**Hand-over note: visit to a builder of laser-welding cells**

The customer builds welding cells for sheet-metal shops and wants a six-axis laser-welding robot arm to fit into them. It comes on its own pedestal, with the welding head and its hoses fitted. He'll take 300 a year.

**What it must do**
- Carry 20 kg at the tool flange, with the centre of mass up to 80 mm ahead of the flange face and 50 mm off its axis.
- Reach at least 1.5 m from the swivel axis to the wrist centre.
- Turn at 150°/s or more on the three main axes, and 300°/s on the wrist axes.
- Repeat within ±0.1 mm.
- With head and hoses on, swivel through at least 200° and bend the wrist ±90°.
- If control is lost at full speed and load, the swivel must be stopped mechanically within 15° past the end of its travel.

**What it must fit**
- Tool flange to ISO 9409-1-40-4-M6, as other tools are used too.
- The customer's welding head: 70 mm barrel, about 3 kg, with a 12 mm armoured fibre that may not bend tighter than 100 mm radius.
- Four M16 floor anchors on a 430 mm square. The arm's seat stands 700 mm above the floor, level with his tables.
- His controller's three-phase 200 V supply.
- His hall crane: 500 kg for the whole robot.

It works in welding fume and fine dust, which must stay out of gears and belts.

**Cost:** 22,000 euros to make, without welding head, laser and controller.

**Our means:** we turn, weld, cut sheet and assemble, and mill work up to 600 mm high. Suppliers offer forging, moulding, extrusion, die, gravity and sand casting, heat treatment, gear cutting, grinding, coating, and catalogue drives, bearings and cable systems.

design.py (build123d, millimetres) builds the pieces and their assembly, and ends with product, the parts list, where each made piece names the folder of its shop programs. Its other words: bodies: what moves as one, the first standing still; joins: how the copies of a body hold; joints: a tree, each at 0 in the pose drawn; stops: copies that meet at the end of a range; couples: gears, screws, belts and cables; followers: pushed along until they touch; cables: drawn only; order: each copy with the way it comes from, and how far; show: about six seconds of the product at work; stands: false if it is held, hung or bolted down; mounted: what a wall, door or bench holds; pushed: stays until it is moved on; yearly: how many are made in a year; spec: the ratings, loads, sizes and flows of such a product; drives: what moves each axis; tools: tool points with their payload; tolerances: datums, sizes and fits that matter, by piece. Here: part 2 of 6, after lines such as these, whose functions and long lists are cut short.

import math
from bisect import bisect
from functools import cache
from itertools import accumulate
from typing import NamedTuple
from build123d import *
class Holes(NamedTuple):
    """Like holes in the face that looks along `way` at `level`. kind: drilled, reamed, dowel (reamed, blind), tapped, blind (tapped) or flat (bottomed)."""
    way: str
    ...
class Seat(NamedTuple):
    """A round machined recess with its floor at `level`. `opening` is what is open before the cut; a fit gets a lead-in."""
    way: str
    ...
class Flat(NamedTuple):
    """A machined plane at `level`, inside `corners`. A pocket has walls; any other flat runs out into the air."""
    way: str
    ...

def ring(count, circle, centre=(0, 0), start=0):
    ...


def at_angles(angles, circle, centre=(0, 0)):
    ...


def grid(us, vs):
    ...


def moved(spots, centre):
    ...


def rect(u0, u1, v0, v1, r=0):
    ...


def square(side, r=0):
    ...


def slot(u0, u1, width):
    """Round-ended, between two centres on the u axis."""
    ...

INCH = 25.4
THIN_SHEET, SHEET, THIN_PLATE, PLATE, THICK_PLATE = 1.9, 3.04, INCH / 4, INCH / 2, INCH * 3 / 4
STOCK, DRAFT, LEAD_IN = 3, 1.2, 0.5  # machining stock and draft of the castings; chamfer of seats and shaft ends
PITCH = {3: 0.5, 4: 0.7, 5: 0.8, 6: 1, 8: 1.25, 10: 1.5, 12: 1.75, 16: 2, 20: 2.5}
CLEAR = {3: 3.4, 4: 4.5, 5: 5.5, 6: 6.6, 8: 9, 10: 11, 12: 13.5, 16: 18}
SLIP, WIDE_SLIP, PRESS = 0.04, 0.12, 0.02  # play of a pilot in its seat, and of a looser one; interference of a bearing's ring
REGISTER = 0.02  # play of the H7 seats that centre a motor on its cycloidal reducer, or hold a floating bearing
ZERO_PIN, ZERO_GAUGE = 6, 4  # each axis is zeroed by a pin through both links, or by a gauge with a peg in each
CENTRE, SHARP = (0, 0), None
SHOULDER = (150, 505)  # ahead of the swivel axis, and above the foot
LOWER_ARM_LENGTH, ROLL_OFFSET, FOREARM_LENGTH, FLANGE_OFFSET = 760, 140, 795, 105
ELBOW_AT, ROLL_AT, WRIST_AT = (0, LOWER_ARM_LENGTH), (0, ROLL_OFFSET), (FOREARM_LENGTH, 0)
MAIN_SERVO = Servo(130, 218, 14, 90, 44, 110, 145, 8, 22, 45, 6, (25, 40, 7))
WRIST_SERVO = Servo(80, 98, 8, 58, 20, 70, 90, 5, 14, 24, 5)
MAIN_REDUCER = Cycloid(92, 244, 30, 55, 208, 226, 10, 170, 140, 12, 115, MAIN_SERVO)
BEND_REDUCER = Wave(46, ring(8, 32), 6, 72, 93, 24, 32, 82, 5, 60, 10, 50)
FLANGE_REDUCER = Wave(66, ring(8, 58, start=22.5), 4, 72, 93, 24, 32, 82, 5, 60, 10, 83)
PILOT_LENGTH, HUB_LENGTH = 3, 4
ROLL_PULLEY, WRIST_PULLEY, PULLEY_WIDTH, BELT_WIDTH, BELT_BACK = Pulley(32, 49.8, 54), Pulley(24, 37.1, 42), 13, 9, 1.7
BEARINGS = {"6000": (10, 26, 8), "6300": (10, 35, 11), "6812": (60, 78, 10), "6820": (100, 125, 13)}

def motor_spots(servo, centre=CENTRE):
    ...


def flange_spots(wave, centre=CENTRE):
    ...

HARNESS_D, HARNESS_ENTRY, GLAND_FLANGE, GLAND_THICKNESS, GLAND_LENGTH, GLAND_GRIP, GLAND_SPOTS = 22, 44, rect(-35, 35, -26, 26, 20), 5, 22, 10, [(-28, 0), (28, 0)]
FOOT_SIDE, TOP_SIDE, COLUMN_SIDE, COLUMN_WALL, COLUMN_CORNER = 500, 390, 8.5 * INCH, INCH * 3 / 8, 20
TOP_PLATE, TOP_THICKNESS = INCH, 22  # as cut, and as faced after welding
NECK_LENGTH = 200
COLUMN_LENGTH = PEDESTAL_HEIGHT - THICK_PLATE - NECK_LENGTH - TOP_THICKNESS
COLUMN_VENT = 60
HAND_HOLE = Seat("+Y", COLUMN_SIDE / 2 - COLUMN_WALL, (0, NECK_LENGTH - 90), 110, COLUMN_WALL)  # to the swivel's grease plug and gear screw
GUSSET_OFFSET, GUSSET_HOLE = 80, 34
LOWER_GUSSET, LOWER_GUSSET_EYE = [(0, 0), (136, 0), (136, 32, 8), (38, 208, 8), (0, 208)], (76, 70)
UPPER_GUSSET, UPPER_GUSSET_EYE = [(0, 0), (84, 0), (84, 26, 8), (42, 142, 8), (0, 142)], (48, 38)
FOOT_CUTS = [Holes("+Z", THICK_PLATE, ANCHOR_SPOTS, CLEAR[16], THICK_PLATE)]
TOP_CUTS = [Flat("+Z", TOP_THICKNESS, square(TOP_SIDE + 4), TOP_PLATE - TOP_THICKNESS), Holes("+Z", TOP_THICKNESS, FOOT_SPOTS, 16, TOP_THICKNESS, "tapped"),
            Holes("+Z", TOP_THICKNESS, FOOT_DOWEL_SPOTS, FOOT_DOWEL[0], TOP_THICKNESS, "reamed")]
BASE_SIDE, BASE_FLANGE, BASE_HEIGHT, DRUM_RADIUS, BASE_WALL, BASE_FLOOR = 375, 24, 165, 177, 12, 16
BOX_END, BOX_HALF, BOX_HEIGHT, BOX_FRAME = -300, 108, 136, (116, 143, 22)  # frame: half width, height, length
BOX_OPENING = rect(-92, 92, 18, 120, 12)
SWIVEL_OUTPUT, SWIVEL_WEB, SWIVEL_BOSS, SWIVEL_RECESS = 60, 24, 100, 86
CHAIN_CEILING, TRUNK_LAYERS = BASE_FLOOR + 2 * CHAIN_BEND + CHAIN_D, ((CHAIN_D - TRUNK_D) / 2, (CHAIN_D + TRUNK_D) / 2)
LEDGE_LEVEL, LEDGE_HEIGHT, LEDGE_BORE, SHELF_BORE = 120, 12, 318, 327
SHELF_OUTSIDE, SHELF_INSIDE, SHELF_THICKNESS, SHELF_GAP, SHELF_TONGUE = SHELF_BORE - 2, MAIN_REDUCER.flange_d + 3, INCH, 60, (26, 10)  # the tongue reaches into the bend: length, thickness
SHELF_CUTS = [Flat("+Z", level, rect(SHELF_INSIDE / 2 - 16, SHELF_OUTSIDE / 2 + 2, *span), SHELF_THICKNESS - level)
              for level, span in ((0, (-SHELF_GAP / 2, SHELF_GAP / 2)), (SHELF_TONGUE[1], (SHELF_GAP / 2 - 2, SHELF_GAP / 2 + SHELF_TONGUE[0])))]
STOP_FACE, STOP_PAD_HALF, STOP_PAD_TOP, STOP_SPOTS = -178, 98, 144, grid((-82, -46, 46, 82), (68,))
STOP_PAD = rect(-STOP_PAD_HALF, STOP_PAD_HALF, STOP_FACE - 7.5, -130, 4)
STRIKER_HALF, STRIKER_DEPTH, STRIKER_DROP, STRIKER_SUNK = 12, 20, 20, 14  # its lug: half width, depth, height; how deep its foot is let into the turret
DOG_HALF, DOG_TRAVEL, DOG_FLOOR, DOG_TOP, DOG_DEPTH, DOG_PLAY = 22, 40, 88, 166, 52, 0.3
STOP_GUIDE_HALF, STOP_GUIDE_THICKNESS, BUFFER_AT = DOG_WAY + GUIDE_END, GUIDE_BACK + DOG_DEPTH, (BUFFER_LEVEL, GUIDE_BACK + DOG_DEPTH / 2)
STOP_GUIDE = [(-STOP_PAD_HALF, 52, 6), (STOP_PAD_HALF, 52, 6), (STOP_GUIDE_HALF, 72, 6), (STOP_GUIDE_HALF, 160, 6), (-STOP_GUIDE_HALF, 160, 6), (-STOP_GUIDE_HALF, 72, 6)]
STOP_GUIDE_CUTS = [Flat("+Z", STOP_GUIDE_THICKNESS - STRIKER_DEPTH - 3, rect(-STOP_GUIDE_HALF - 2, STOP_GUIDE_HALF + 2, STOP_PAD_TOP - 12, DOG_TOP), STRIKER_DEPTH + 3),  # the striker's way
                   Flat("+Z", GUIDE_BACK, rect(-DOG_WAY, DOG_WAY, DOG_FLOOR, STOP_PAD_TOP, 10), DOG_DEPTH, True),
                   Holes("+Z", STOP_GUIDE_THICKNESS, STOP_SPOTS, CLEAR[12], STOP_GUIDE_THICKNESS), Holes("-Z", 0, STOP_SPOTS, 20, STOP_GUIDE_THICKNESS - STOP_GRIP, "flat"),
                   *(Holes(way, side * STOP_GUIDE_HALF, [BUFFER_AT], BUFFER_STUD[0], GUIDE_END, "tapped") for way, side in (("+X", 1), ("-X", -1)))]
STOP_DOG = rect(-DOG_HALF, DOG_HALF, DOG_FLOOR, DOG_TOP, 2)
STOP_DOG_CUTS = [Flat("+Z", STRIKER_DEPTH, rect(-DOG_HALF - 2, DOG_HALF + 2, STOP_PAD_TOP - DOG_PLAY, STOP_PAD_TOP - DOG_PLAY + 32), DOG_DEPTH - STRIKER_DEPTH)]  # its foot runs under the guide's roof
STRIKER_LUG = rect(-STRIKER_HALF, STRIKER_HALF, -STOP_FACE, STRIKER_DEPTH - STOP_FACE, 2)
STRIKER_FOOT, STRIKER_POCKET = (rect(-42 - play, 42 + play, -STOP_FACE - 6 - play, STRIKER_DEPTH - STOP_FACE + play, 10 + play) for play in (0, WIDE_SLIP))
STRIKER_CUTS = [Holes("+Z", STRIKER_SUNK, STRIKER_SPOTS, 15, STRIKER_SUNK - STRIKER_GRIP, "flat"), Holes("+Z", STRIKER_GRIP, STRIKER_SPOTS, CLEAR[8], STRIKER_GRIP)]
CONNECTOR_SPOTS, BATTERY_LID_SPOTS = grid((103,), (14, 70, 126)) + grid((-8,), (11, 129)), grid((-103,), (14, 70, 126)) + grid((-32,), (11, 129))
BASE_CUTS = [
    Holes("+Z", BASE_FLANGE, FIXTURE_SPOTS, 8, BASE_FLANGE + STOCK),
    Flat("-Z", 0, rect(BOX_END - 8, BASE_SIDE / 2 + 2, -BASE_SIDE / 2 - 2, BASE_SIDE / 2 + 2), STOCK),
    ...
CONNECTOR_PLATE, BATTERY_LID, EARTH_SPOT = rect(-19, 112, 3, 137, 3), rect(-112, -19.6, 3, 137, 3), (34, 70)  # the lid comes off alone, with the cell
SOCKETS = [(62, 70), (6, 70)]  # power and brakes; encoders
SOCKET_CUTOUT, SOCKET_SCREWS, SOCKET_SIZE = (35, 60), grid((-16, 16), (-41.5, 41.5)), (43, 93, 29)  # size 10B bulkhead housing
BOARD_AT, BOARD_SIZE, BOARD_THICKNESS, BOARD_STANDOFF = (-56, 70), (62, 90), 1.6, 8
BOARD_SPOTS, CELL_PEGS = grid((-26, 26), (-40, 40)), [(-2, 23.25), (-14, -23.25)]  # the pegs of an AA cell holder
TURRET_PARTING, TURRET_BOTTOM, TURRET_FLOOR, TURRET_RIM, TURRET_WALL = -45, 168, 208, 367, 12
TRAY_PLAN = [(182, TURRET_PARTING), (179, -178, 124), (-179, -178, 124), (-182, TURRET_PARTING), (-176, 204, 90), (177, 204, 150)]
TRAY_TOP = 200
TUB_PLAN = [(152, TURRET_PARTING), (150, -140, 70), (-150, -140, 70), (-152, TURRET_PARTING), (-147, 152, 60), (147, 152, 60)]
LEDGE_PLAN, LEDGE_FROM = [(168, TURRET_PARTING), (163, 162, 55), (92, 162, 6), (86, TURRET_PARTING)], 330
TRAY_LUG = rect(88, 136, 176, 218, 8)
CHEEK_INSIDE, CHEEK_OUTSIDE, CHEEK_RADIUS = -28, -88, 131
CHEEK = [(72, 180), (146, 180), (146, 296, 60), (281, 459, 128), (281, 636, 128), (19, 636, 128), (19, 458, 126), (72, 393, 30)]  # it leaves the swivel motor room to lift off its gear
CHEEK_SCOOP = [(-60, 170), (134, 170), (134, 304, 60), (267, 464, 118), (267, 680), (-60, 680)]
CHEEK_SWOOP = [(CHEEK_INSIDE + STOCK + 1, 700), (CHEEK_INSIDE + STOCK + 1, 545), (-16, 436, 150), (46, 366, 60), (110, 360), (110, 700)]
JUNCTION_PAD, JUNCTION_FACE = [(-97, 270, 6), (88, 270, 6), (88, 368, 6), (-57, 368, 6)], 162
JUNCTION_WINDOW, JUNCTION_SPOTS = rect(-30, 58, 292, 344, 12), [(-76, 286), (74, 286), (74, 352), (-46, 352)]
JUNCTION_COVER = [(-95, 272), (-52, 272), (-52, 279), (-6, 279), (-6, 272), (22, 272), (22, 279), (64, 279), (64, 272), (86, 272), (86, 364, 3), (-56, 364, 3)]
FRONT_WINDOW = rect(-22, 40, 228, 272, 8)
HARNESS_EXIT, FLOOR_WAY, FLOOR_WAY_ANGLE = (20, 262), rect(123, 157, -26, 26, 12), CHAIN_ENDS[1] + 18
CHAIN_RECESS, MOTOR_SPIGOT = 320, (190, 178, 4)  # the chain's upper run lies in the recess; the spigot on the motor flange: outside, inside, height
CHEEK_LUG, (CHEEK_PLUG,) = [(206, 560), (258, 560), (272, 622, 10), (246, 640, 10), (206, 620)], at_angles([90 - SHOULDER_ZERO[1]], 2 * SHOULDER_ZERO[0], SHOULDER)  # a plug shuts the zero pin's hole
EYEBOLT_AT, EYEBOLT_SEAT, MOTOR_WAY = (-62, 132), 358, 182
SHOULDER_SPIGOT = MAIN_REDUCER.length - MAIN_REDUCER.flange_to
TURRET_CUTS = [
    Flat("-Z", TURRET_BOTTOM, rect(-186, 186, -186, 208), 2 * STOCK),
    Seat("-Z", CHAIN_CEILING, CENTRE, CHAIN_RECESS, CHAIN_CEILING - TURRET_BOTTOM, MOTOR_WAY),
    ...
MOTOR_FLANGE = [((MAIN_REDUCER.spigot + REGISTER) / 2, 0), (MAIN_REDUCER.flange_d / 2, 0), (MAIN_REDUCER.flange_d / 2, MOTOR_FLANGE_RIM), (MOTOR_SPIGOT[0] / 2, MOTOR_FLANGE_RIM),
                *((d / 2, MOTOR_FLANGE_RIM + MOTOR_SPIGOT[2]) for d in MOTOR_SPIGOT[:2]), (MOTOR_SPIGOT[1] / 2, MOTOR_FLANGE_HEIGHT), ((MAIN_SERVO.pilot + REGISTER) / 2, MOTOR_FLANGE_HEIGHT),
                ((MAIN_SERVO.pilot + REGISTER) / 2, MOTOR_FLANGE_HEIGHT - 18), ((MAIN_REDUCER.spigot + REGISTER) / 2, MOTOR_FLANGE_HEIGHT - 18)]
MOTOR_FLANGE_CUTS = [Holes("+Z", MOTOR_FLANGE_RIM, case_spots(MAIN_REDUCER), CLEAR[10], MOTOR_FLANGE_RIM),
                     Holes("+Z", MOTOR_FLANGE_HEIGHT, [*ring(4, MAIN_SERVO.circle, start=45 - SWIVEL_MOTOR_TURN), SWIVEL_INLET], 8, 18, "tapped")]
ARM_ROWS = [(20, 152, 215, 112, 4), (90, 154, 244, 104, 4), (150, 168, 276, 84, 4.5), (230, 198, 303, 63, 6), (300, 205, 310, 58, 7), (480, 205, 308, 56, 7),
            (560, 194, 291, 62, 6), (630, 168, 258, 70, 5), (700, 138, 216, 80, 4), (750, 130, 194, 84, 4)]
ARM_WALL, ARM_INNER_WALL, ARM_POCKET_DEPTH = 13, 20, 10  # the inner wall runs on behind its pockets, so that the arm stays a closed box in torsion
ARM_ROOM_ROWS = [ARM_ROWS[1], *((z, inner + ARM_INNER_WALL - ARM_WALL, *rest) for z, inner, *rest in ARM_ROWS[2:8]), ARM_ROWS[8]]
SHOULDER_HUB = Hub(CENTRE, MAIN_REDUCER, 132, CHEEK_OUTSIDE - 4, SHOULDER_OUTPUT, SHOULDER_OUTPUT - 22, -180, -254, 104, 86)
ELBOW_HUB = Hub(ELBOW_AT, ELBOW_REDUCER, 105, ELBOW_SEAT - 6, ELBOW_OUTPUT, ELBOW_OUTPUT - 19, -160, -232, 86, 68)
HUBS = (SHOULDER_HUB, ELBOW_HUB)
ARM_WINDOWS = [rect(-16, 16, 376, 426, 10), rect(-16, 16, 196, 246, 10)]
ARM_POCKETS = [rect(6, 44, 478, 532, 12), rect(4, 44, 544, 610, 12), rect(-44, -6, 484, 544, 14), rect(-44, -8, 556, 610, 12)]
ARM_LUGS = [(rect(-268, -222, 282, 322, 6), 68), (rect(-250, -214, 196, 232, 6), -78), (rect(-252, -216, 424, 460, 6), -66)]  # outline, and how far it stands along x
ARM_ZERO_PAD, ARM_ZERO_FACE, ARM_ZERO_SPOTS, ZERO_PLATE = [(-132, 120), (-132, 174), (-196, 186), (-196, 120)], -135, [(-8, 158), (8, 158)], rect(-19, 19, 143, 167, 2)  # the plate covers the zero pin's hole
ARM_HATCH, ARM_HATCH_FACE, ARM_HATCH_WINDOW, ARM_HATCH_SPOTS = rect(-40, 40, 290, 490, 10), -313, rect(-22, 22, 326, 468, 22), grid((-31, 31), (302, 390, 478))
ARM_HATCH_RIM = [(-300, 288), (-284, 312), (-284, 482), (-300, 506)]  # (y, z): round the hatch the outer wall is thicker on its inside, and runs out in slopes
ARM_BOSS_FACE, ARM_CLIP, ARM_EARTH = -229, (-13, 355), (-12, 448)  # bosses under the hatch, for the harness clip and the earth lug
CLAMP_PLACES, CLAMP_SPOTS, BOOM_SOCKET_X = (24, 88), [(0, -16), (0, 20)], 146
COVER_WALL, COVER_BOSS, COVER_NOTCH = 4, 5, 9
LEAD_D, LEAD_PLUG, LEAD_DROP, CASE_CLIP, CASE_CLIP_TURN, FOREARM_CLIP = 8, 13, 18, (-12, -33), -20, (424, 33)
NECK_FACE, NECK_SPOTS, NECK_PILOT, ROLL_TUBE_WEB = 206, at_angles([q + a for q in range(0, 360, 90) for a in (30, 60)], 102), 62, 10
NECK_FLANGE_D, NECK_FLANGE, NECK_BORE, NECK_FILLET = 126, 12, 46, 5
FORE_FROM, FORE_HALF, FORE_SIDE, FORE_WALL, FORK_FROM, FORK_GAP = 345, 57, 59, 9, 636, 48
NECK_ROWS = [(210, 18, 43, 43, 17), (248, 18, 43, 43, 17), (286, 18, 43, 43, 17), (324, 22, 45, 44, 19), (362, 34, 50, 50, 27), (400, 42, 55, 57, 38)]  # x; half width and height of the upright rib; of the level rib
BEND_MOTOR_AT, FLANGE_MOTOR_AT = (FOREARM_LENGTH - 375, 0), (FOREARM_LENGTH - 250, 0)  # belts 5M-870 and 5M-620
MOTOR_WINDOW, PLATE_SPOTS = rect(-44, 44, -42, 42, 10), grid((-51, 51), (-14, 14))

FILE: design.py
# Both motors' sockets face the gap between them, and the lead window behind each motor runs on over that gap, for the fingers
LEAD_WINDOWS = (moved(slot(-22, 38, 44), BEND_MOTOR_AT), moved(slot(-38, -10, 44), FLANGE_MOTOR_AT))
NECK_HOLES = Holes("+Z", NECK_ROWS[2][2] + 1, [(280, 0), (292, 0)], 4, 8, "blind")  # for a user's clip
COVER_SPOTS = grid([FORE_FROM + FORE_HALF + 4 + 95 * k for k in range(5)], (-51.5, 51.5)) + [(FORE_FROM + 5.5, 0), (FOREARM_LENGTH + FORE_HALF - 4.5, 0)]
BEND_OUTPUT = -FORE_SIDE + BEND_REDUCER.flange_from
CHEEK_BEARING, FORE_SIDES = 51, (("+Y", FORE_SIDE), ("-Y", -FORE_SIDE))
RING_FLOAT, BEND_ZERO = 0.5, (-44.5, 0)  # the outer rings of the cheek's and the flange input's bearings float, as the reducers locate their shafts
FOREARM_CUTS = [
    *(Flat(way, level, rect(FORE_FROM - 4, FOREARM_LENGTH + FORE_HALF + 4, -FORE_HALF - 2, FORE_HALF + 2), STOCK + 2) for way, level in FORE_SIDES),
    *(Holes(way, level, [spot for spot in COVER_SPOTS if spot[0] < FORK_FROM], 4, 9, "blind") for way, level in FORE_SIDES),
    *(Holes(way, level, [spot for spot in COVER_SPOTS if spot[0] > FORK_FROM], 4, FORE_SIDE - FORK_GAP, "tapped") for way, level in FORE_SIDES),
    Seat("+Y", FORK_GAP - 1, WRIST_AT, 73, FORE_SIDE - FORK_GAP + 1, 66),
    Seat("+Y", CHEEK_BEARING - RING_FLOAT, WRIST_AT, BEARINGS["6812"][1] + REGISTER, FORE_SIDE - CHEEK_BEARING + RING_FLOAT, 73, True),
    Holes("+Y", FORE_SIDE, moved([BEND_ZERO], WRIST_AT), ZERO_GAUGE, FORE_SIDE - FORK_GAP, "reamed"),
    Holes("+Y", NECK_FLANGE_D / 2, [(NECK_FACE + NECK_FLANGE / 2, 0)], ZERO_GAUGE, 6, "dowel"),
    Holes("+Y", FORE_SIDE, [*moved(PLATE_SPOTS, FLANGE_MOTOR_AT), FOREARM_CLIP], 5, FORE_WALL + 2, "tapped"),
    Seat("-Y", -FORK_GAP + 1, WRIST_AT, BEND_REDUCER.body_d + SLIP, FORE_SIDE - FORK_GAP + 1, 66, True),
    Holes("-Y", -FORE_SIDE, flange_spots(BEND_REDUCER, WRIST_AT), 5, FORE_SIDE - FORK_GAP, "tapped"),
    Holes("-Y", -FORE_SIDE, moved(PLATE_SPOTS, BEND_MOTOR_AT), 5, FORE_WALL + 2, "tapped"),
    Seat("-X", NECK_FACE - PILOT_LENGTH, CENTRE, NECK_FLANGE_D + 8, 2 * STOCK, NECK_BORE - 4),
    Holes("-X", NECK_FACE, NECK_SPOTS, CLEAR[8], NECK_FLANGE + STOCK),
    NECK_HOLES,
]
BELT_COVER_DEPTH = 32
COVER_RELIEF = Seat("-Z", BEND_REDUCER.flange_to - BEND_REDUCER.flange_from + 2, WRIST_AT, BEND_REDUCER.flange_d + 3, 13, BEND_REDUCER.flange_d - 10)  # the bosses are milled clear of the reducer's flange
BELT_COVER_CUTS = [Flat("-Z", 0, rect(FORE_FROM - 10, FOREARM_LENGTH + FORE_HALF + 10, -FORE_HALF - 10, FORE_HALF + 10), STOCK), COVER_RELIEF,
                   Holes("-Z", 0, COVER_SPOTS, CLEAR[4], BELT_COVER_DEPTH - COVER_NOTCH), Holes("+Z", BELT_COVER_DEPTH, COVER_SPOTS, 11, COVER_NOTCH, "flat")]
MOTOR_PLATE, PLATE_SLOT = [(-60, -23, 4), (-38, -43, 4), (38, -43, 4), (60, -23, 4), (60, 23, 4), (38, 43, 4), (-38, 43, 4), (-60, 23, 4)], (10, 6.5)
MOTOR_PLATE_CUTS = [Seat("+Z", 0, CENTRE, WRIST_SERVO.pilot + SLIP, THIN_PLATE, WRIST_SERVO.pilot - 0.8, True), Holes("+Z", THIN_PLATE, motor_spots(WRIST_SERVO), 5, THIN_PLATE, "tapped")]
PULLEY_FROM = 72  # from the forearm's middle

# ---- Wrist
WRIST_RADIUS, WRIST_HALF, NOSE_RADIUS, WRIST_NOSE = 50, 46.5, 46, 62
WRIST_FACET, WRIST_FACET_TOP, WRIST_PLUG = rect(0, 52, -36, 36, 8), 49, (20, 8)  # grease goes in at the upper plug and out at the lower
FLANGE_OUTPUT = WRIST_NOSE + FLANGE_REDUCER.flange_to
WRIST_WEB, TRUNNION_PILOT, TRUNNION_SPOTS = 8, 44, ring(4, 52, start=45)
MITRE_MODULE, MITRE_TEETH, MITRE_FACE, MITRE_BACK, MITRE_HUB = 1.5, 20, 6, 28, 25
INNER_BEARING, MITRE_ROOM, FLANGE_ZERO = MITRE_BACK + 1, 33, (42, 0)
BEND_RING = (TRUNNION_PILOT - 1, 20, [Holes("+Z", SHEET, BEND_REDUCER.output_spots, CLEAR[6], SHEET)])  # outside, bore and holes
WRIST_CUTS = [
    Flat("+Y", WRIST_HALF, square(2 * WRIST_RADIUS + 8), STOCK + 1),
    Seat("+Y", BEND_OUTPUT + WRIST_WEB, CENTRE, TRUNNION_PILOT + SLIP, WRIST_HALF - BEND_OUTPUT - WRIST_WEB, fit=True),
    Holes("+Y", WRIST_HALF, TRUNNION_SPOTS, 4, 10, "blind"),
    Holes("+Y", WRIST_HALF, [BEND_ZERO], ZERO_GAUGE, 6, "dowel"),
    Flat("-Y", -WRIST_HALF, square(2 * WRIST_RADIUS + 8), STOCK + 1),
    Seat("-Y", BEND_OUTPUT - PILOT_LENGTH, CENTRE, BEND_REDUCER.body_d + 3, WRIST_HALF + BEND_OUTPUT - PILOT_LENGTH),
    Seat("-Y", BEND_OUTPUT, CENTRE, BEND_REDUCER.hub_d + SLIP, PILOT_LENGTH, fit=True),
    Holes("-Y", BEND_OUTPUT, BEND_REDUCER.output_spots, CLEAR[6], WRIST_WEB),
    Flat("+X", WRIST_NOSE, square(2 * NOSE_RADIUS + 8), 2 * STOCK),
    Seat("+X", INNER_BEARING - RING_FLOAT, CENTRE, BEARINGS["6300"][1] + REGISTER, WRIST_NOSE - INNER_BEARING + RING_FLOAT, fit=True),
    Seat("+X", 8, CENTRE, MITRE_ROOM, INNER_BEARING - RING_FLOAT - 8),
    Seat("+X", WRIST_NOSE - HUB_LENGTH - 1, CENTRE, FLANGE_REDUCER.spigot + SLIP, HUB_LENGTH + 1, BEARINGS["6300"][1], True),
    Holes("+X", WRIST_NOSE, flange_spots(FLANGE_REDUCER), 5, 10, "blind"),
    *(Holes(way, side * (WRIST_FACET_TOP + 1), [WRIST_PLUG], 16, 3, "flat") for way, side in (("+Z", 1), ("-Z", -1))),
    *(Holes(way, side * (WRIST_FACET_TOP - 2), [WRIST_PLUG], 8, 36, "tapped") for way, side in (("+Z", 1), ("-Z", -1))),
    Holes("+Z", WRIST_FACET_TOP, [FLANGE_ZERO], ZERO_GAUGE, 6, "dowel"),
]
# Trunnion and cross shaft, as (radius, y)
OUTER_BEARING, TRUNNION_FACE, CROSS_SEAL, SEAL_BOSS = 57, 65, (14, 26, 6), 34  # the seal keeps the mitre gears' grease off the belt
CROSS_SEAT, CHEEK_JOURNAL = (BEARINGS["6000"][1] - 0.6 * PRESS) / 2, (BEARINGS["6812"][0] + PRESS) / 2
TRUNNION = [(CROSS_SEAT, INNER_BEARING), (TRUNNION_PILOT / 2, INNER_BEARING), (TRUNNION_PILOT / 2, WRIST_HALF), (CHEEK_JOURNAL, WRIST_HALF), (CHEEK_JOURNAL, CHEEK_BEARING + BEARINGS["6812"][2]), (32.5, CHEEK_BEARING + BEARINGS["6812"][2]),
            (32.5, TRUNNION_FACE), (SEAL_BOSS / 2, TRUNNION_FACE), (SEAL_BOSS / 2, TRUNNION_FACE + CROSS_SEAL[2]), (CROSS_SEAT, TRUNNION_FACE + CROSS_SEAL[2]),
            (CROSS_SEAT, OUTER_BEARING), (11, OUTER_BEARING), (11, INNER_BEARING + BEARINGS["6000"][2]), (CROSS_SEAT, INNER_BEARING + BEARINGS["6000"][2])]
TRUNNION_CUTS = [Holes("+Z", TRUNNION_FACE, TRUNNION_SPOTS, CLEAR[4], TRUNNION_FACE - WRIST_HALF)]
SHAFT_D, SHAFT_END = BEARINGS["6000"][0], PULLEY_FROM + PULLEY_WIDTH
CROSS_SHAFT = [(0, 11), (SHAFT_D / 2, 11), (SHAFT_D / 2, TRUNNION_FACE), (CROSS_SEAL[0] / 2, TRUNNION_FACE), (CROSS_SEAL[0] / 2, PULLEY_FROM), (SHAFT_D / 2, PULLEY_FROM), (SHAFT_D / 2, SHAFT_END), (0, SHAFT_END)]
# Each pulley and mitre gear on a 10 mm shaft has a key DIN 6885 A 3 x 3 x 10, with its set screw on the key; a circlip DIN 471 keeps each pulley on
KEY, KEY_LENGTH, KEY_FLOOR, MITRE_KEY, PULLEY_KEY = 3, 10, SHAFT_D / 2 - 1.8, 22.5, 5.2  # the keys' middles: from the gear's apex, and from the pulley's shoulder
CIRCLIP, CIRCLIP_GROOVE, CIRCLIP_LEVEL, CIRCLIP_ROOM = 1, (9.6, 1.1), 10.8, 20  # its thickness; the groove's diameter and width; the floor and the diameter of the pulley's recess


def keyseat(middle):
    return Flat("+X", KEY_FLOOR, rect(-KEY / 2, KEY / 2, middle - KEY_LENGTH / 2, middle + KEY_LENGTH / 2, KEY / 2), SHAFT_D / 2 - KEY_FLOOR, True)


CROSS_SHAFT_CUTS = [keyseat(MITRE_KEY), keyseat(PULLEY_FROM + PULLEY_KEY)]
SPACER = [(5.1, INNER_BEARING + BEARINGS["6000"][2]), (7, INNER_BEARING + BEARINGS["6000"][2]), (7, OUTER_BEARING), (5.1, OUTER_BEARING)]
# Tool flange, ISO 9409-1-40-4-M6, as (radius, z) from the reducer's output
TOOL_FACE, TOOL_SPOTS, TOOL_DOWEL = FLANGE_OFFSET - FLANGE_OUTPUT, ring(4, 40, start=45), (0, 20)
TOOL_FLANGE = [(0, 0), ((FLANGE_REDUCER.hub_d + SLIP) / 2, 0), ((FLANGE_REDUCER.hub_d + SLIP) / 2, -PILOT_LENGTH), (36, -PILOT_LENGTH), (36, 4), (25, 4), (25, TOOL_FACE), (12.5, TOOL_FACE), (12.5, TOOL_FACE - 6), (0, TOOL_FACE - 6)]
TOOL_FLANGE_CUTS = [Holes("+Z", 4, FLANGE_REDUCER.output_spots, CLEAR[4], 4), Holes("+Z", TOOL_FACE, TOOL_SPOTS, 6, TOOL_FACE, "tapped"), Holes("+Z", TOOL_FACE, [TOOL_DOWEL], 6, TOOL_FACE, "reamed")]

# ---- Welding head and its holder; the flange's frame has its origin on the tool face
TOOL_PLATE_THICKNESS, HEAD_BLOCK_END, BLOCK_SPOTS, CLAMP_FOOT_SPOTS = 14, 62, grid((-22, 22), (-22, 22)), [(-10, 0), (10, 0)]
HEAD_DOWEL, PLATE_DOWELS, CLAMP_DOWELS = (6, 16), [(-24, 0), (24, 0)], [(-20, 0), (20, 0)]  # they stand half deep in the head block
# At each face of the holder a pilot or a round dowel locates, and a diamond pin only clocks: its two lands stand across the line between them, and its shoulder keeps it in
DIAMOND_SHANK, DIAMOND_LAND, DIAMOND_WAIST = 8, 1.8, 4.4
TOOL_PLATE = [(0, -4), (12.48, -4), (12.48, 0), (39, 0), (39, TOOL_PLATE_THICKNESS), (0, TOOL_PLATE_THICKNESS)]
TOOL_PLATE_CUTS = [Holes("+Z", TOOL_PLATE_THICKNESS, TOOL_SPOTS, 11, 7, "flat"), Holes("+Z", 7, TOOL_SPOTS, CLEAR[6], 7), Holes("+Z", TOOL_PLATE_THICKNESS, BLOCK_SPOTS, 6, TOOL_PLATE_THICKNESS, "tapped"),
                   Holes("+Z", TOOL_PLATE_THICKNESS, PLATE_DOWELS, HEAD_DOWEL[0], TOOL_PLATE_THICKNESS, "reamed"), Holes("-Z", 0, [TOOL_DOWEL], DIAMOND_SHANK, HEAD_DOWEL[1] / 2, "dowel"),
                   Holes("+Y", 39, [(0, TOOL_PLATE_THICKNESS / 2)], ZERO_GAUGE, 6, "dowel")]
HEAD_BLOCK, HEAD_BLOCK_LENGTH, BLOCK_GRIP = square(64, 10), HEAD_BLOCK_END - TOOL_PLATE_THICKNESS, 18
HOSE_SCREW, HOSES, HOSE_D, HOSE_CLAMP_HEIGHT, BLOCK_SIDE = 36, (54, 45), 7, 13, HEAD_BLOCK[2][0]  # along x; the clamp takes the pull off the water hoses
HEAD_BLOCK_CUTS = [Holes("+Z", HEAD_BLOCK_LENGTH, BLOCK_SPOTS, 11, HEAD_BLOCK_LENGTH - BLOCK_GRIP, "flat"), Holes("+Z", BLOCK_GRIP, BLOCK_SPOTS, CLEAR[6], BLOCK_GRIP),
                   Holes("-Z", 0, CLAMP_FOOT_SPOTS, 11, HEAD_BLOCK_LENGTH - BLOCK_GRIP, "flat"), Holes("-Z", HEAD_BLOCK_LENGTH - BLOCK_GRIP, CLAMP_FOOT_SPOTS, CLEAR[6], BLOCK_GRIP),
                   *(Holes(way, level, [place], d, HEAD_DOWEL[1] / 2, "dowel") for way, level, places in (("+Z", HEAD_BLOCK_LENGTH, CLAMP_DOWELS), ("-Z", 0, PLATE_DOWELS))
                     for place, d in zip(places, (HEAD_DOWEL[0], DIAMOND_SHANK))),
                   Holes("+X", BLOCK_SIDE, [(0, HOSE_SCREW - TOOL_PLATE_THICKNESS)], 5, 9, "blind")]
HEAD_AT, HEAD_D, BAND_D, BAND_HEIGHT, LUG_HALF, ROD_AT, ROD_D = (117, 0), 70, 84, 24, 22, (180, -14), INCH * 3 / 8
BAND_CORNERS = [(*corner, BAND_D / 2) for corner in at_angles((247.5, 292.5, 67.5, 112.5), BAND_D / math.cos(math.pi / 8), HEAD_AT)]
HEAD_CLAMP = [(HEAD_BLOCK_END, -26), (83.5, -26, 8), *BAND_CORNERS[:2], (154.5, -LUG_HALF, 8), (192, -LUG_HALF, 4), (192, LUG_HALF, 4), (154.5, LUG_HALF, 8), *BAND_CORNERS[2:], (83.5, 26, 8), (HEAD_BLOCK_END, 26)]
SLIT, PINCH_SPOT = (192, 1.6), (167, BAND_HEIGHT / 2)
HEAD_CLAMP_CUTS = [
    Seat("+Z", 0, HEAD_AT, HEAD_D, BAND_HEIGHT, fit=True), Holes("+Z", BAND_HEIGHT, [ROD_AT], 9.6, BAND_HEIGHT),
    Holes("-X", HEAD_BLOCK_END, moved(CLAMP_FOOT_SPOTS, (0, BAND_HEIGHT / 2)), 6, 14, "blind"), Holes("-X", HEAD_BLOCK_END, moved(CLAMP_DOWELS, (0, BAND_HEIGHT / 2)), HEAD_DOWEL[0], HEAD_DOWEL[1] / 2 + 1, "dowel"),
    Holes("+Y", LUG_HALF, [PINCH_SPOT], CLEAR[6], LUG_HALF), Holes("-Y", -LUG_HALF, [PINCH_SPOT], 6, LUG_HALF, "tapped"), Holes("+X", SLIT[0], [(ROD_AT[1], BAND_HEIGHT / 2)], 5, 9, "tapped"),
]
HEAD_COLLAR = [(HEAD_D / 2, BAND_HEIGHT / 2), (HEAD_D / 2 + 2, BAND_HEIGHT / 2), (HEAD_D / 2 + 2, BAND_HEIGHT / 2 + 4), (HEAD_D / 2, BAND_HEIGHT / 2 + 4)]  # rests on the band, and so sets the focus
HEAD_BARREL = [(14, -100), (29, -100, 2), (29, -44), (HEAD_D / 2, -38), *HEAD_COLLAR, (HEAD_D / 2, 76), (22, 76), (22, -90), (14, -90)]
CENTRING_SCREWS = [Holes(way, level, [(0, -94)], 4, 9) for way, level in (("+X", 29), ("+Y", 29), ("-Y", -29))]
HEAD_RING = [(22, 76), (36, 76, 1), (36, 94, 1), (22, 94)]
HEAD_COLLIMATOR = [(22, 94), (HEAD_D / 2, 94), (HEAD_D / 2, 146), (43, 146, 2), (43, 160, 2), (29, 160), (27, 178, 4), (10, 178), (10, 150), (22, 140)]
HEAD_NOZZLE = [(2.5, -254), (5, -254), (14, -202), (17.5, -200, 1), (17.5, -100), (14, -100), (11, -200)]
HEAD_FIBRE_SOCKET = [(10, 178), (21, 178), (21, 186), (13, 206), (13, 240), (14, 240), (14, 250), (12, 250), (12, 300), (13.5, 300), (13.5, 316), (10, 318), (9, 404), (5, 404), (5, 190)]  # QBH
LENS_LEVELS, LENS_D = (0, 118), 44  # f 300: the focus lies 46 under the nozzle, where the wire meets the beam
ROD_TOP, ROD_LENGTH, GUIDE_SLOPE, GUIDE_D, GUIDE_SPAN = 30, 285, 42, 12.7, (-72, 135)
GUIDE_BLOCK_D, GUIDE_BLOCK_LENGTH, GUIDE_HOLES = 24, 42, (13, 27)  # the rod's hole, and the wire guide's

# ---- Dress pack on the elbow housing
CONDUIT_CLAMP_THICKNESS, CONDUIT_EYE, CONDUIT_EYE_D = 24, (-72, 14), 36
CONDUIT_CLAMP = [(-40, 0, 8), (44, 0, 2), (44, 34, 3), (32, 34, 2), (32, 12, 4.5), (8, 12, 4.5), (8, 34, 2), (-4, 34, 2), (-4, 12, 4.5), (-28, 12, 4.5), (-28, 38, 2), (-96, 38, 23), (-96, -10, 23), (-54, -10, 20)]
CONDUIT_CLAMP_CUTS = [Seat("+Z", 0, CONDUIT_EYE, CONDUIT_EYE_D, CONDUIT_CLAMP_THICKNESS), Holes("-Y", 0, [(y, CONDUIT_CLAMP_THICKNESS / 2) for x, y in CLAMP_SPOTS], CLEAR[6], 12)]
BOOM_D, BOOM_RISE, BOOM_ARM, BOOM_BEND, BOOM_LEAN, BOOM_Y = INCH * 3 / 4, 614, 250, 30, 10, -36
BOOM_SOCKET, BOOM_SOCKET_HEIGHT, BOOM_SOCKET_FOOT, BOOM_TOWER = rect(-24, 24, -52, 30, 4), 60, 14, -22  # a foot, and a slit tower as far as y = BOOM_TOWER
BOOM_HOLE, BOOM_SLIT, BOOM_CROSS, BOOM_FOOT = 19.1, 1.6, 15, 12  # the boom stands BOOM_FOOT below its cross screw, which is BOOM_CROSS high
BOOM_JAW = BOOM_Y - BOOM_SLIT / 2 - BOOM_SOCKET[0][1]


# ================================================================ Sketch and feature helpers
WAYS = {"+X": (1, 0, 0), "-X": (-1, 0, 0), "+Y": (0, 1, 0), "-Y": (0, -1, 0), "+Z": (0, 0, 1), "-Z": (0, 0, -1)}
TAN_DRAFT = math.tan(math.radians(DRAFT))


def point(way, level, spot):
    u, v = spot[:2]
    return Vector(*{"X": (level, u, v), "Y": (u, level, v), "Z": (u, v, level)}[way[1]])


def facing(way, level, centre=CENTRE):
    """The plane at `level` whose z looks along `way`."""
    return Plane(point(way, level, centre), (0, 1, 0) if way[1] == "X" else (1, 0, 0), WAYS[way])


def segments(corners):
    """A closed outline as (start, end, middle); middle is None on a straight, and lies on the arc of a rounded corner."""
    turns = []
    for k, (u, v, *radius) in enumerate(corners):
        here, r = Vector(u, v), radius[0] if radius else 0
        back, on = ((Vector(*corners[(k + step) % len(corners)][:2]) - here).normalized() for step in (-1, 1))
        half = math.radians(back.get_angle(on)) / 2
        if r > 0:
            run = r / math.tan(half)
            turns.append((here + back * run, here + on * run, here + (back + on).normalized() * (r / math.sin(half) - r)))
        else:
            turns.append((here, here, None))
    found = []
    for turn, following in zip(turns, turns[1:] + turns[:1]):
        if turn[2] is not None:
            found.append(turn)
        if (following[0] - turn[1]).length > 1e-6:
            found.append((turn[1], following[0], None))
    return found


def outline(corners, way="+Z", level=0):
    """The sketch of those corners on a face."""
    place = lambda p: point(way, level, (p.X, p.Y))
    return Face(Wire([Edge.make_line(place(a), place(b)) if m is None else Edge.make_three_point_arc(place(a), place(m), place(b)) for a, b, m in segments(corners)]))


def disc(d, centre=CENTRE, way="+Z", level=0):
    return Face(Wire.make_circle(d / 2, facing(way, level, centre)))


def sense(corners):
    """1 if the corners run anticlockwise, else -1."""
    return math.copysign(1, sum(a[0] * b[1] - a[1] * b[0] for a, b in zip(corners, corners[1:] + corners[:1])))


def inset(corners, by):
    """The same outline, `by` further in."""
    turn, found = sense(corners), []
    for k, (u, v, *radius) in enumerate(corners):
        here = Vector(u, v)
        come, go = (here - Vector(*corners[k - 1][:2])).normalized(), (Vector(*corners[(k + 1) % len(corners)][:2]) - here).normalized()
        a, b = (Vector(-w.Y, w.X) * turn for w in (come, go))
        new = here + (a + b) * (by / (1 + a.dot(b)))
        r = radius[0] - by * math.copysign(1, come.cross(go).Z * turn) if radius and radius[0] else 0
        found.append((new.X, new.Y, max(r, 0)))
    return found


def eased(profile, size=LEAD_IN):
    """A turned profile with every square outside corner chamfered, but for those marked SHARP."""
    turn, found = sense(profile), []
    for k, corner in enumerate(profile):
        here = Vector(*corner[:2])
        come, go = (here - Vector(*profile[k - 1][:2])).normalized(), (Vector(*profile[(k + 1) % len(profile)][:2]) - here).normalized()
        if corner[-1] is SHARP:
            found.append(corner[:2])
        elif here.X > 0 and come.cross(go).Z * turn > 0.99:
            found += [(p.X, p.Y) for p in (here - come * size, here + go * size)]
        else:
            found.append(corner)
    return found


def prism(corners, axis, a, b):
    """The outline drawn out along the axis ("X", "Y" or "Z") from level a to level b."""
    return Solid.extrude(outline(corners, "+" + axis, a), Vector(WAYS["+" + axis]) * (b - a))


def rod(d, axis, a, b, centre=CENTRE):
    return Solid.make_cylinder(d / 2, abs(b - a), facing("+" + axis, min(a, b), centre))


def spun(profile, axis="Z", centre=CENTRE):
    """A profile of (radius, level) turned about the axis."""
    return Solid.revolve(facing("+" + axis, 0, centre) * outline(profile, "+Y"), 360, Axis(point("+" + axis, 0, centre), WAYS["+" + axis]))


def drafted(corners, axis, parting, *ends, edge=0, draft=DRAFT):
    """The outline drawn from the parting to each end, with draft; `edge` rounds the ends."""
    halves = []
    for end in ends:
        top = outline(inset(corners, abs(end - parting) * math.tan(math.radians(draft))), "+" + axis, end)
        half = Solid.make_loft([outline(corners, "+" + axis, parting).outer_wire(), top.outer_wire()], ruled=True)
        if edge:
            half = half.fillet(edge, half.faces().sort_by(Axis((0, 0, 0), Vector(WAYS["+" + axis]) * (end - parting)))[-1].edges())
        halves.append(half)
    return halves[0].fuse(*halves[1:]).solid() if halves[1:] else halves[0]


def roofed(solid, axis, a, b, pull, parting=0):
    """The solid between two faces across the axis, at a and b in the parting, that lean in along the pull."""
    (low, high), reach = sorted((a, b)), 1200
    lean = min(300 * TAN_DRAFT, (high - low) / 2 - 0.5)
    corners = [(low, parting), (low + lean, parting - lean / TAN_DRAFT), (high - lean, parting - lean / TAN_DRAFT), (high, parting), (high - lean, parting + lean / TAN_DRAFT), (low + lean, parting + lean / TAN_DRAFT)]
    along = next(name for name in "XYZ" if name not in (axis, pull))
    return solid & prism(corners if axis < pull else [corner[::-1] for corner in corners], along, -reach, reach)


def cutter(cut):
    """What a machined feature takes away."""
    axis, out = cut.way[1], sum(WAYS[cut.way])
    if isinstance(cut, Flat):
        return [prism(cut.corners, axis, cut.level, cut.level + out * cut.height)]
    if isinstance(cut, Seat):
        r, top = cut.d / 2, cut.level + out * cut.height
        mouth = [(r, top - out * LEAD_IN), (r + LEAD_IN, top)] if cut.fit else [(r, top)]
        return [spun([(0, cut.level), (r, cut.level), *mouth, (0, top)], axis, cut.centre)]
    r, end = cut.d / 2, cut.level - out * cut.depth
    if cut.kind in ("blind", "dowel"):
        core, floor = (r - PITCH[cut.d] / 2, end - out * 2.5 * PITCH[cut.d]) if cut.kind == "blind" else (r - 0.1, end - out)
        return [spun([(0, cut.level), (r, cut.level), (r, end), (core, end), (core, floor), (0, floor)], axis, spot) for spot in cut.spots]
    return [rod(cut.d, axis, cut.level, end, spot) for spot in cut.spots]


def machine(cuts):
    """Takes faces, seats and holes out of the part that is being built."""
    for cut in cuts:
        add(cutter(cut), mode=Mode.SUBTRACT)


def threads(cuts):
    return [{"male": False, "d": cut.d, "pitch": PITCH[cut.d], "from": list(point(cut.way, cut.level, spot)), "to": list(point(cut.way, cut.level - sum(WAYS[cut.way]) * cut.depth, spot))}
            for cut in cuts if isinstance(cut, Holes) and cut.kind in ("tapped", "blind") for spot in cut.spots]


def section(x, y0, y1, half, power):
    """A sculpted outline across X: y0 to y1 wide, 2 x half deep, drafted from z = 0. power: 2 an ellipse, 7 nearly square."""
    y, wide, edges = (y0 + y1) / 2, (y1 - y0) / 2, []
    for high in (half, -half):
        lean = 1.5 * TAN_DRAFT * half
        turns = [k * math.pi / 400 for k in range(401)]
        rise = [abs(math.sin(t)) ** (2 / power) if 0 < k < 400 else 0 for k, t in enumerate(turns)]
        fine = [Vector(x, y + (wide - lean * r) * math.copysign(abs(math.cos(t)) ** (2 / power), math.cos(t)), high * r) for t, r in zip(turns, rise)]
        run = [0, *accumulate((b - a).length for a, b in zip(fine, fine[1:]))]
        spots = [(bisect(run, s := run[-1] * k / 16) - 1, s) for k in range(1, 16)]
        points = [fine[0], *(fine[i] + (fine[i + 1] - fine[i]) * ((s - run[i]) / (run[i + 1] - run[i])) for i, s in spots), fine[-1]]
        ways = [Vector(0, -lean, way * high).normalized() * (run[-1] / 16) for way in (1, -1)]
        edges.append(Edge.make_spline(points, ways, parameters=list(range(17)), scale=False))
    return Wire(edges)


def sculpted(rows, wall=0, at=Plane.XY, count=16):
    """A smooth solid along X through rows of (x, y0, y1, half, power), or the room inside its wall. The rows are evened first, so that it doesn't bulge."""
    rates = [[(v - u) / (b[0] - a[0]) for u, v in zip(a, b)] for a, b in zip(rows, rows[1:])]
    slopes = [rates[0], *([2 * p * q / (p + q) if p * q > 0 else 0 for p, q in zip(a, b)] for a, b in zip(rates, rates[1:])), rates[-1]]
    wires = []
    for i in range(count):
        x = rows[0][0] + (rows[-1][0] - rows[0][0]) * i / (count - 1)
        k = min(bisect([row[0] for row in rows], x), len(rows) - 1) - 1
        h = rows[k + 1][0] - rows[k][0]
        t = (x - rows[k][0]) / h
        _, y0, y1, half, power = [(1 + 2 * t) * (1 - t) ** 2 * a + t * (1 - t) ** 2 * h * p + t * t * (3 - 2 * t) * b + t * t * (t - 1) * h * q for a, b, p, q in zip(rows[k], rows[k + 1], slopes[k], slopes[k + 1])]
        wires.append(at * section(x, y0 + wall, y1 - wall, half - wall, power))
    return Solid.make_loft(wires)


def turned_piece(profile, cuts=()):
    """A piece off the lathe, about z, with its edges chamfered and its holes drilled."""
    with BuildPart() as piece:
        revolve(outline(eased(profile), "+Y"), Axis.Z)
        machine(cuts)
    return piece.part


def plate_piece(corners, thickness, openings=(), cuts=()):
    """A flat piece on z = 0, with the sketches of its openings."""
    with BuildPart() as piece:
        extrude(outline(corners), thickness, dir=(0, 0, 1))
        for opening in openings:
            extrude(opening, thickness, dir=(0, 0, 1), mode=Mode.SUBTRACT)
        machine(cuts)
    return piece.part


def screw_holes(spots, size):
    return [disc(CLEAR[size], spot) for spot in spots]


# ================================================================ Pedestal
def make_pedestal_foot():
    return plate_piece(square(FOOT_SIDE, 6), THICK_PLATE, [disc(COLUMN_VENT)], FOOT_CUTS)


def make_pedestal_top():
    return plate_piece(square(TOP_SIDE, 6), TOP_PLATE, [disc(COLUMN_VENT)], TOP_CUTS)


def column_tube(length, cuts=()):
    corners = square(COLUMN_SIDE, COLUMN_CORNER)
    return plate_piece(corners, length, [outline(inset(corners, COLUMN_WALL))], cuts)


def make_pedestal_column():
    return column_tube(COLUMN_LENGTH)


def make_pedestal_neck():
    return column_tube(NECK_LENGTH, [HAND_HOLE])


def make_lower_gusset():
    return plate_piece(LOWER_GUSSET, PLATE, [disc(GUSSET_HOLE, LOWER_GUSSET_EYE)])


def make_upper_gusset():
    return plate_piece(UPPER_GUSSET, PLATE, [disc(GUSSET_HOLE, UPPER_GUSSET_EYE)])


# ================================================================ Base: cast upright, parted at its underside
@cache
def base_outside():
    top, end = BASE_HEIGHT + STOCK, BOX_END - 2 * STOCK
    half, height, length = BOX_FRAME
    with BuildPart() as base:
        add(spun([(0, -STOCK), (DRUM_RADIUS, -STOCK), (DRUM_RADIUS - BASE_HEIGHT * TAN_DRAFT, top), (0, top)]))
        add(drafted(rect(end + 4, -100, -BOX_HALF, BOX_HALF), "Z", -STOCK, BOX_HEIGHT, edge=10))
        fillet(base.edges(Select.NEW).filter_by(lambda edge: edge.bounding_box().max.Z > 0), 10)
        add(drafted(square(BASE_SIDE, 16), "Z", -STOCK, BASE_FLANGE, edge=3))
        add(spun([(0, 0), (DRUM_RADIUS + 6.5, 0), (DRUM_RADIUS + 6, BASE_FLANGE - 1), (DRUM_RADIUS - 1, BASE_FLANGE + 1, 6), (DRUM_RADIUS - 1.5, BASE_FLANGE + 12), (0, BASE_FLANGE + 12)]))
        add(drafted(rect(end, BOX_END + length, -half, half, 6), "Z", -STOCK, height, edge=2))
        add(drafted(STOP_PAD, "Z", -STOCK, STOP_PAD_TOP))
    return base.part


@cache
def base_room():
    """The cable well round the reducer's boss with the tunnel to the connectors, and the recess for the reducer's screws."""
    wall, boss, recess = DRUM_RADIUS - BASE_WALL, SWIVEL_OUTPUT + PILOT_LENGTH + STOCK, SWIVEL_OUTPUT - SWIVEL_WEB - STOCK
    ledge, bore = LEDGE_BORE / 2 - STOCK, SHELF_BORE / 2 - STOCK
    with BuildPart() as room:
        add(spun([(0, boss), (SWIVEL_BOSS, boss, 3), (SWIVEL_BOSS + 3, BASE_FLOOR, 8), (wall, BASE_FLOOR, 8), (wall - 2, LEDGE_LEVEL - 2 * LEDGE_HEIGHT), (ledge, LEDGE_LEVEL - LEDGE_HEIGHT),
                  (ledge, LEDGE_LEVEL + STOCK), (bore, LEDGE_LEVEL + 2 * STOCK), (bore, BASE_HEIGHT + 2 * STOCK), (0, BASE_HEIGHT + 2 * STOCK)]))
        add(prism(BOX_OPENING, "X", BOX_END - 10, -SWIVEL_BOSS - 14))
    return room.part, spun([(0, -STOCK - 1), (SWIVEL_RECESS + 3, -STOCK - 1), (SWIVEL_RECESS, recess, 4), (0, recess)])


def make_base():
    with BuildPart() as base:
        add(base_outside())
        add(base_room(), mode=Mode.SUBTRACT)
        machine(BASE_CUTS)
    return base.part

def make_stop_guide():
    return plate_piece(STOP_GUIDE, STOP_GUIDE_THICKNESS, cuts=STOP_GUIDE_CUTS)


def make_stop_dog():
    return plate_piece(STOP_DOG, DOG_DEPTH - DOG_PLAY, cuts=STOP_DOG_CUTS)


def make_stop_striker():
    """The ends of its foot bear in the turret's pocket, so that the screws take no shear."""
    with BuildPart() as striker:
        extrude(outline(STRIKER_FOOT), STRIKER_SUNK, dir=(0, 0, 1))
        extrude(outline(STRIKER_LUG), STRIKER_SUNK + STRIKER_DROP, dir=(0, 0, 1))
        machine(STRIKER_CUTS)
    return striker.part


def make_chain_shelf():
    with BuildPart() as shelf:
        extrude(disc(SHELF_OUTSIDE), SHELF_THICKNESS)
        extrude(disc(SHELF_INSIDE), SHELF_THICKNESS, mode=Mode.SUBTRACT)
        machine(SHELF_CUTS)
    return shelf.part


def socket_windows():
    wide, high = SOCKET_CUTOUT
    return [moved(rect(-wide / 2, wide / 2, -high / 2, high / 2, 3), place) for place in SOCKETS]


CONNECTOR_PLATE_CUTS = [Holes("+Z", THIN_PLATE, [spot for place in SOCKETS for spot in moved(SOCKET_SCREWS, place)], 4, THIN_PLATE, "tapped"), Holes("+Z", THIN_PLATE, [EARTH_SPOT], 5, THIN_PLATE, "tapped"),
                        Holes("+Z", THIN_PLATE, CONNECTOR_SPOTS, CLEAR[5], THIN_PLATE)]
BATTERY_LID_CUTS = [Holes("+Z", THIN_PLATE, moved(BOARD_SPOTS, BOARD_AT), 3, THIN_PLATE, "tapped"), Holes("+Z", THIN_PLATE, BATTERY_LID_SPOTS, CLEAR[5], THIN_PLATE)]


def make_connector_plate():
    return plate_piece(CONNECTOR_PLATE, THIN_PLATE, map(outline, socket_windows()), CONNECTOR_PLATE_CUTS)


def make_battery_lid():
    return plate_piece(BATTERY_LID, THIN_PLATE, cuts=BATTERY_LID_CUTS)


def make_backup_board():
    """Feeds the six encoders' battery line from a lithium cell."""
    wide, high = BOARD_SIZE
    return plate_piece(rect(-wide / 2, wide / 2, -high / 2, high / 2), BOARD_THICKNESS, [*(disc(3.2, spot) for spot in BOARD_SPOTS), *(disc(2.64, spot) for spot in CELL_PEGS)])


# ================================================================ Turret: cast on its side, parted through the cheek
def turret_layer(plan, low, high):
    return roofed(prism(plan, "Z", low - 1, high + 1), "Z", low, high, "Y", TURRET_PARTING)


@cache
def turret_outside():
    inside, outside = CHEEK_INSIDE + STOCK, CHEEK_OUTSIDE - STOCK
    with BuildPart() as cheek:
        add(drafted(CHEEK, "Y", TURRET_PARTING, outside, edge=2))
        add(drafted(CHEEK, "Y", TURRET_PARTING, 70))
        add(drafted(CHEEK_SCOOP, "Y", 80, inside, edge=6), mode=Mode.SUBTRACT)
        add(prism(CHEEK_SWOOP, "X", -80, 300), mode=Mode.SUBTRACT)
    with BuildPart() as turret:
        add(roofed(prism(TRAY_PLAN, "Z", 150, 210), "Z", TURRET_BOTTOM - 2 * STOCK + 0.1, TRAY_TOP, "Y", TURRET_PARTING))
        add(turret_layer(TUB_PLAN, TURRET_BOTTOM + 10, TURRET_RIM))
        add(turret_layer(LEDGE_PLAN, LEDGE_FROM, TURRET_RIM + 2))
        add(drafted(inset(JUNCTION_PAD, -3), "Y", TURRET_PARTING, JUNCTION_FACE + STOCK))
        add(drafted(TRAY_LUG, "Y", TURRET_PARTING, -182, edge=4))
        add(cheek.part)
        add(drafted(CHEEK_LUG, "Y", TURRET_PARTING, inside - 1, -66, edge=2))
    return turret.part


@cache
def turret_room():
    """The tub that holds the swivel motor and the harness plugs, with its windows, and the shoulder's bore."""
    spigot_floor, spigot, pilot = CHEEK_OUTSIDE + SHOULDER_SPIGOT - STOCK, MAIN_REDUCER.spigot / 2 - STOCK, MAIN_SERVO.pilot / 2 - STOCK
    with BuildPart() as room:
        add(prism(inset(TUB_PLAN, TURRET_WALL), "Z", TURRET_FLOOR, TURRET_RIM + 8))
        fillet(room.faces().sort_by(Axis.Z)[0].edges(), 6)
        add(drafted(CHEEK, "Y", TURRET_PARTING, CHEEK_OUTSIDE - STOCK, CHEEK_INSIDE + STOCK), mode=Mode.SUBTRACT)
        add(rod(MAIN_REDUCER.flange_d, "Z", TURRET_FLOOR - 1, TURRET_FLOOR + 6), mode=Mode.SUBTRACT)
        add(rod(34, "Z", EYEBOLT_SEAT - 38, TURRET_RIM + 8, EYEBOLT_AT), mode=Mode.SUBTRACT)
        add(rod(38, "Z", EYEBOLT_SEAT, TURRET_RIM + 8, EYEBOLT_AT))
        add(rod(MOTOR_WAY, "Z", TURRET_BOTTOM - 10, TURRET_FLOOR + 14))
        add(rod(CHAIN_RECESS - 2 * STOCK, "Z", TURRET_BOTTOM - 10, CHAIN_CEILING - STOCK))
        add(Rot(0, 0, FLOOR_WAY_ANGLE) * prism(FLOOR_WAY, "Z", TURRET_BOTTOM - 10, TURRET_FLOOR + 16))
        add(rod(HARNESS_ENTRY, "X", -156, -120, HARNESS_EXIT))
        add(prism(JUNCTION_WINDOW, "Y", 120, JUNCTION_FACE + 2 * STOCK))
        add(prism(FRONT_WINDOW, "X", 120, 158))
    bore = spun([(0, CHEEK_OUTSIDE - 8), (spigot, CHEEK_OUTSIDE - 8), (spigot, spigot_floor), (pilot, spigot_floor), (pilot, CHEEK_INSIDE + 8), (0, CHEEK_INSIDE + 8)], "Y", SHOULDER)
    return room.part, bore


def make_turret():
    with BuildPart() as turret:
        add(turret_outside())
        add(turret_room(), mode=Mode.SUBTRACT)
        machine(TURRET_CUTS)
    return turret.part


def make_swivel_motor_flange():
    return turned_piece(MOTOR_FLANGE, MOTOR_FLANGE_CUTS)


def make_junction_cover():
    return plate_piece(JUNCTION_COVER, THIN_SHEET, screw_holes(JUNCTION_SPOTS, 5))


# ================================================================ Lower arm: cast on its back, parted through both axes
ALONG_ARM = Plane((0, 0, 0), (0, 0, 1), (1, 0, 0))


def hub_outside(hub):
    near, far = hub.skirt + 2 * STOCK - 0.5, hub.cap - 2 * STOCK + 0.5
    barrel = spun([(0, near + 1), (hub.radius, near + 1), (hub.radius, hub.waist, 90), (hub.cap_radius, hub.cap + 10, 14), (hub.cap_radius, far - 1), (0, far - 1)], "Y", hub.centre)
    return roofed(barrel, "Y", near, far, "X")


def hub_rooms(hub):
    """The shroud round the reducer, and the room for its screws under the cap."""
    shroud, pad, pad_level = hub.reducer.flange_d / 2 + 3, hub.reducer.carrier_d / 2 + 7, hub.output + PILOT_LENGTH + STOCK
    floor, belly = hub.screw_seat - STOCK, hub.radius - 18
    return [spun([(0, hub.skirt + 8), (shroud, hub.skirt + 8), (shroud, hub.output - 3, 5), (pad + 3, hub.output - 3, 3), (pad, pad_level), (0, pad_level)], "Y", hub.centre),
            spun([(0, floor), (belly, floor, 8), (belly, hub.waist - 4, 30), (hub.opening, hub.cap + 20, 10), (hub.opening, hub.cap - 8), (0, hub.cap - 8)], "Y", hub.centre)]


@cache
def lower_arm_outside():
    with BuildPart() as arm:
        add(sculpted(ARM_ROWS, at=ALONG_ARM))
        add(hub_outside(SHOULDER_HUB))
        fillet(arm.edges(Select.NEW), 14)
        add(hub_outside(ELBOW_HUB))
        for corners, height in ARM_LUGS:
            add(drafted(corners, "X", 0, height, edge=3))
        add(drafted(ARM_ZERO_PAD, "X", 0, 24, -24, edge=3))
        add(roofed(prism(ARM_HATCH, "Y", ARM_HATCH_FACE - 5, ARM_HATCH_FACE + 20), "Y", ARM_HATCH_FACE - STOCK, ARM_HATCH_FACE + 30, "X"))
    return arm.part


@cache
def lower_arm_room():
    with BuildPart() as room:
        add(sculpted(ARM_ROOM_ROWS, ARM_WALL, ALONG_ARM, 12))
        add(prism(ARM_HATCH_RIM, "X", -60, 60), mode=Mode.SUBTRACT)
        add([hub_rooms(hub)[1] for hub in HUBS])
        add(prism(rect(-56, 56, 50, 98, 8), "Y", -230, -178))
        add([prism(window, "Y", -232, -160) for window in ARM_WINDOWS])
        add(prism(ARM_HATCH_WINDOW, "Y", ARM_HATCH_FACE - 8, -280))
        add([rod(18, "Y", ARM_BOSS_FACE, ARM_BOSS_FACE + ARM_WALL, place) for place in (ARM_CLIP, ARM_EARTH)], mode=Mode.SUBTRACT)
    return room.part


@cache
def lower_arm_pockets():
    """Their floors follow the inner face."""
    with BuildPart() as pockets:
        add([prism(pocket, "Y", -232, -160) for pocket in ARM_POCKETS])
        add(sculpted(ARM_ROWS, at=Plane(Pos(0, -ARM_POCKET_DEPTH, 0) * ALONG_ARM.location)), mode=Mode.SUBTRACT)
    return pockets.part
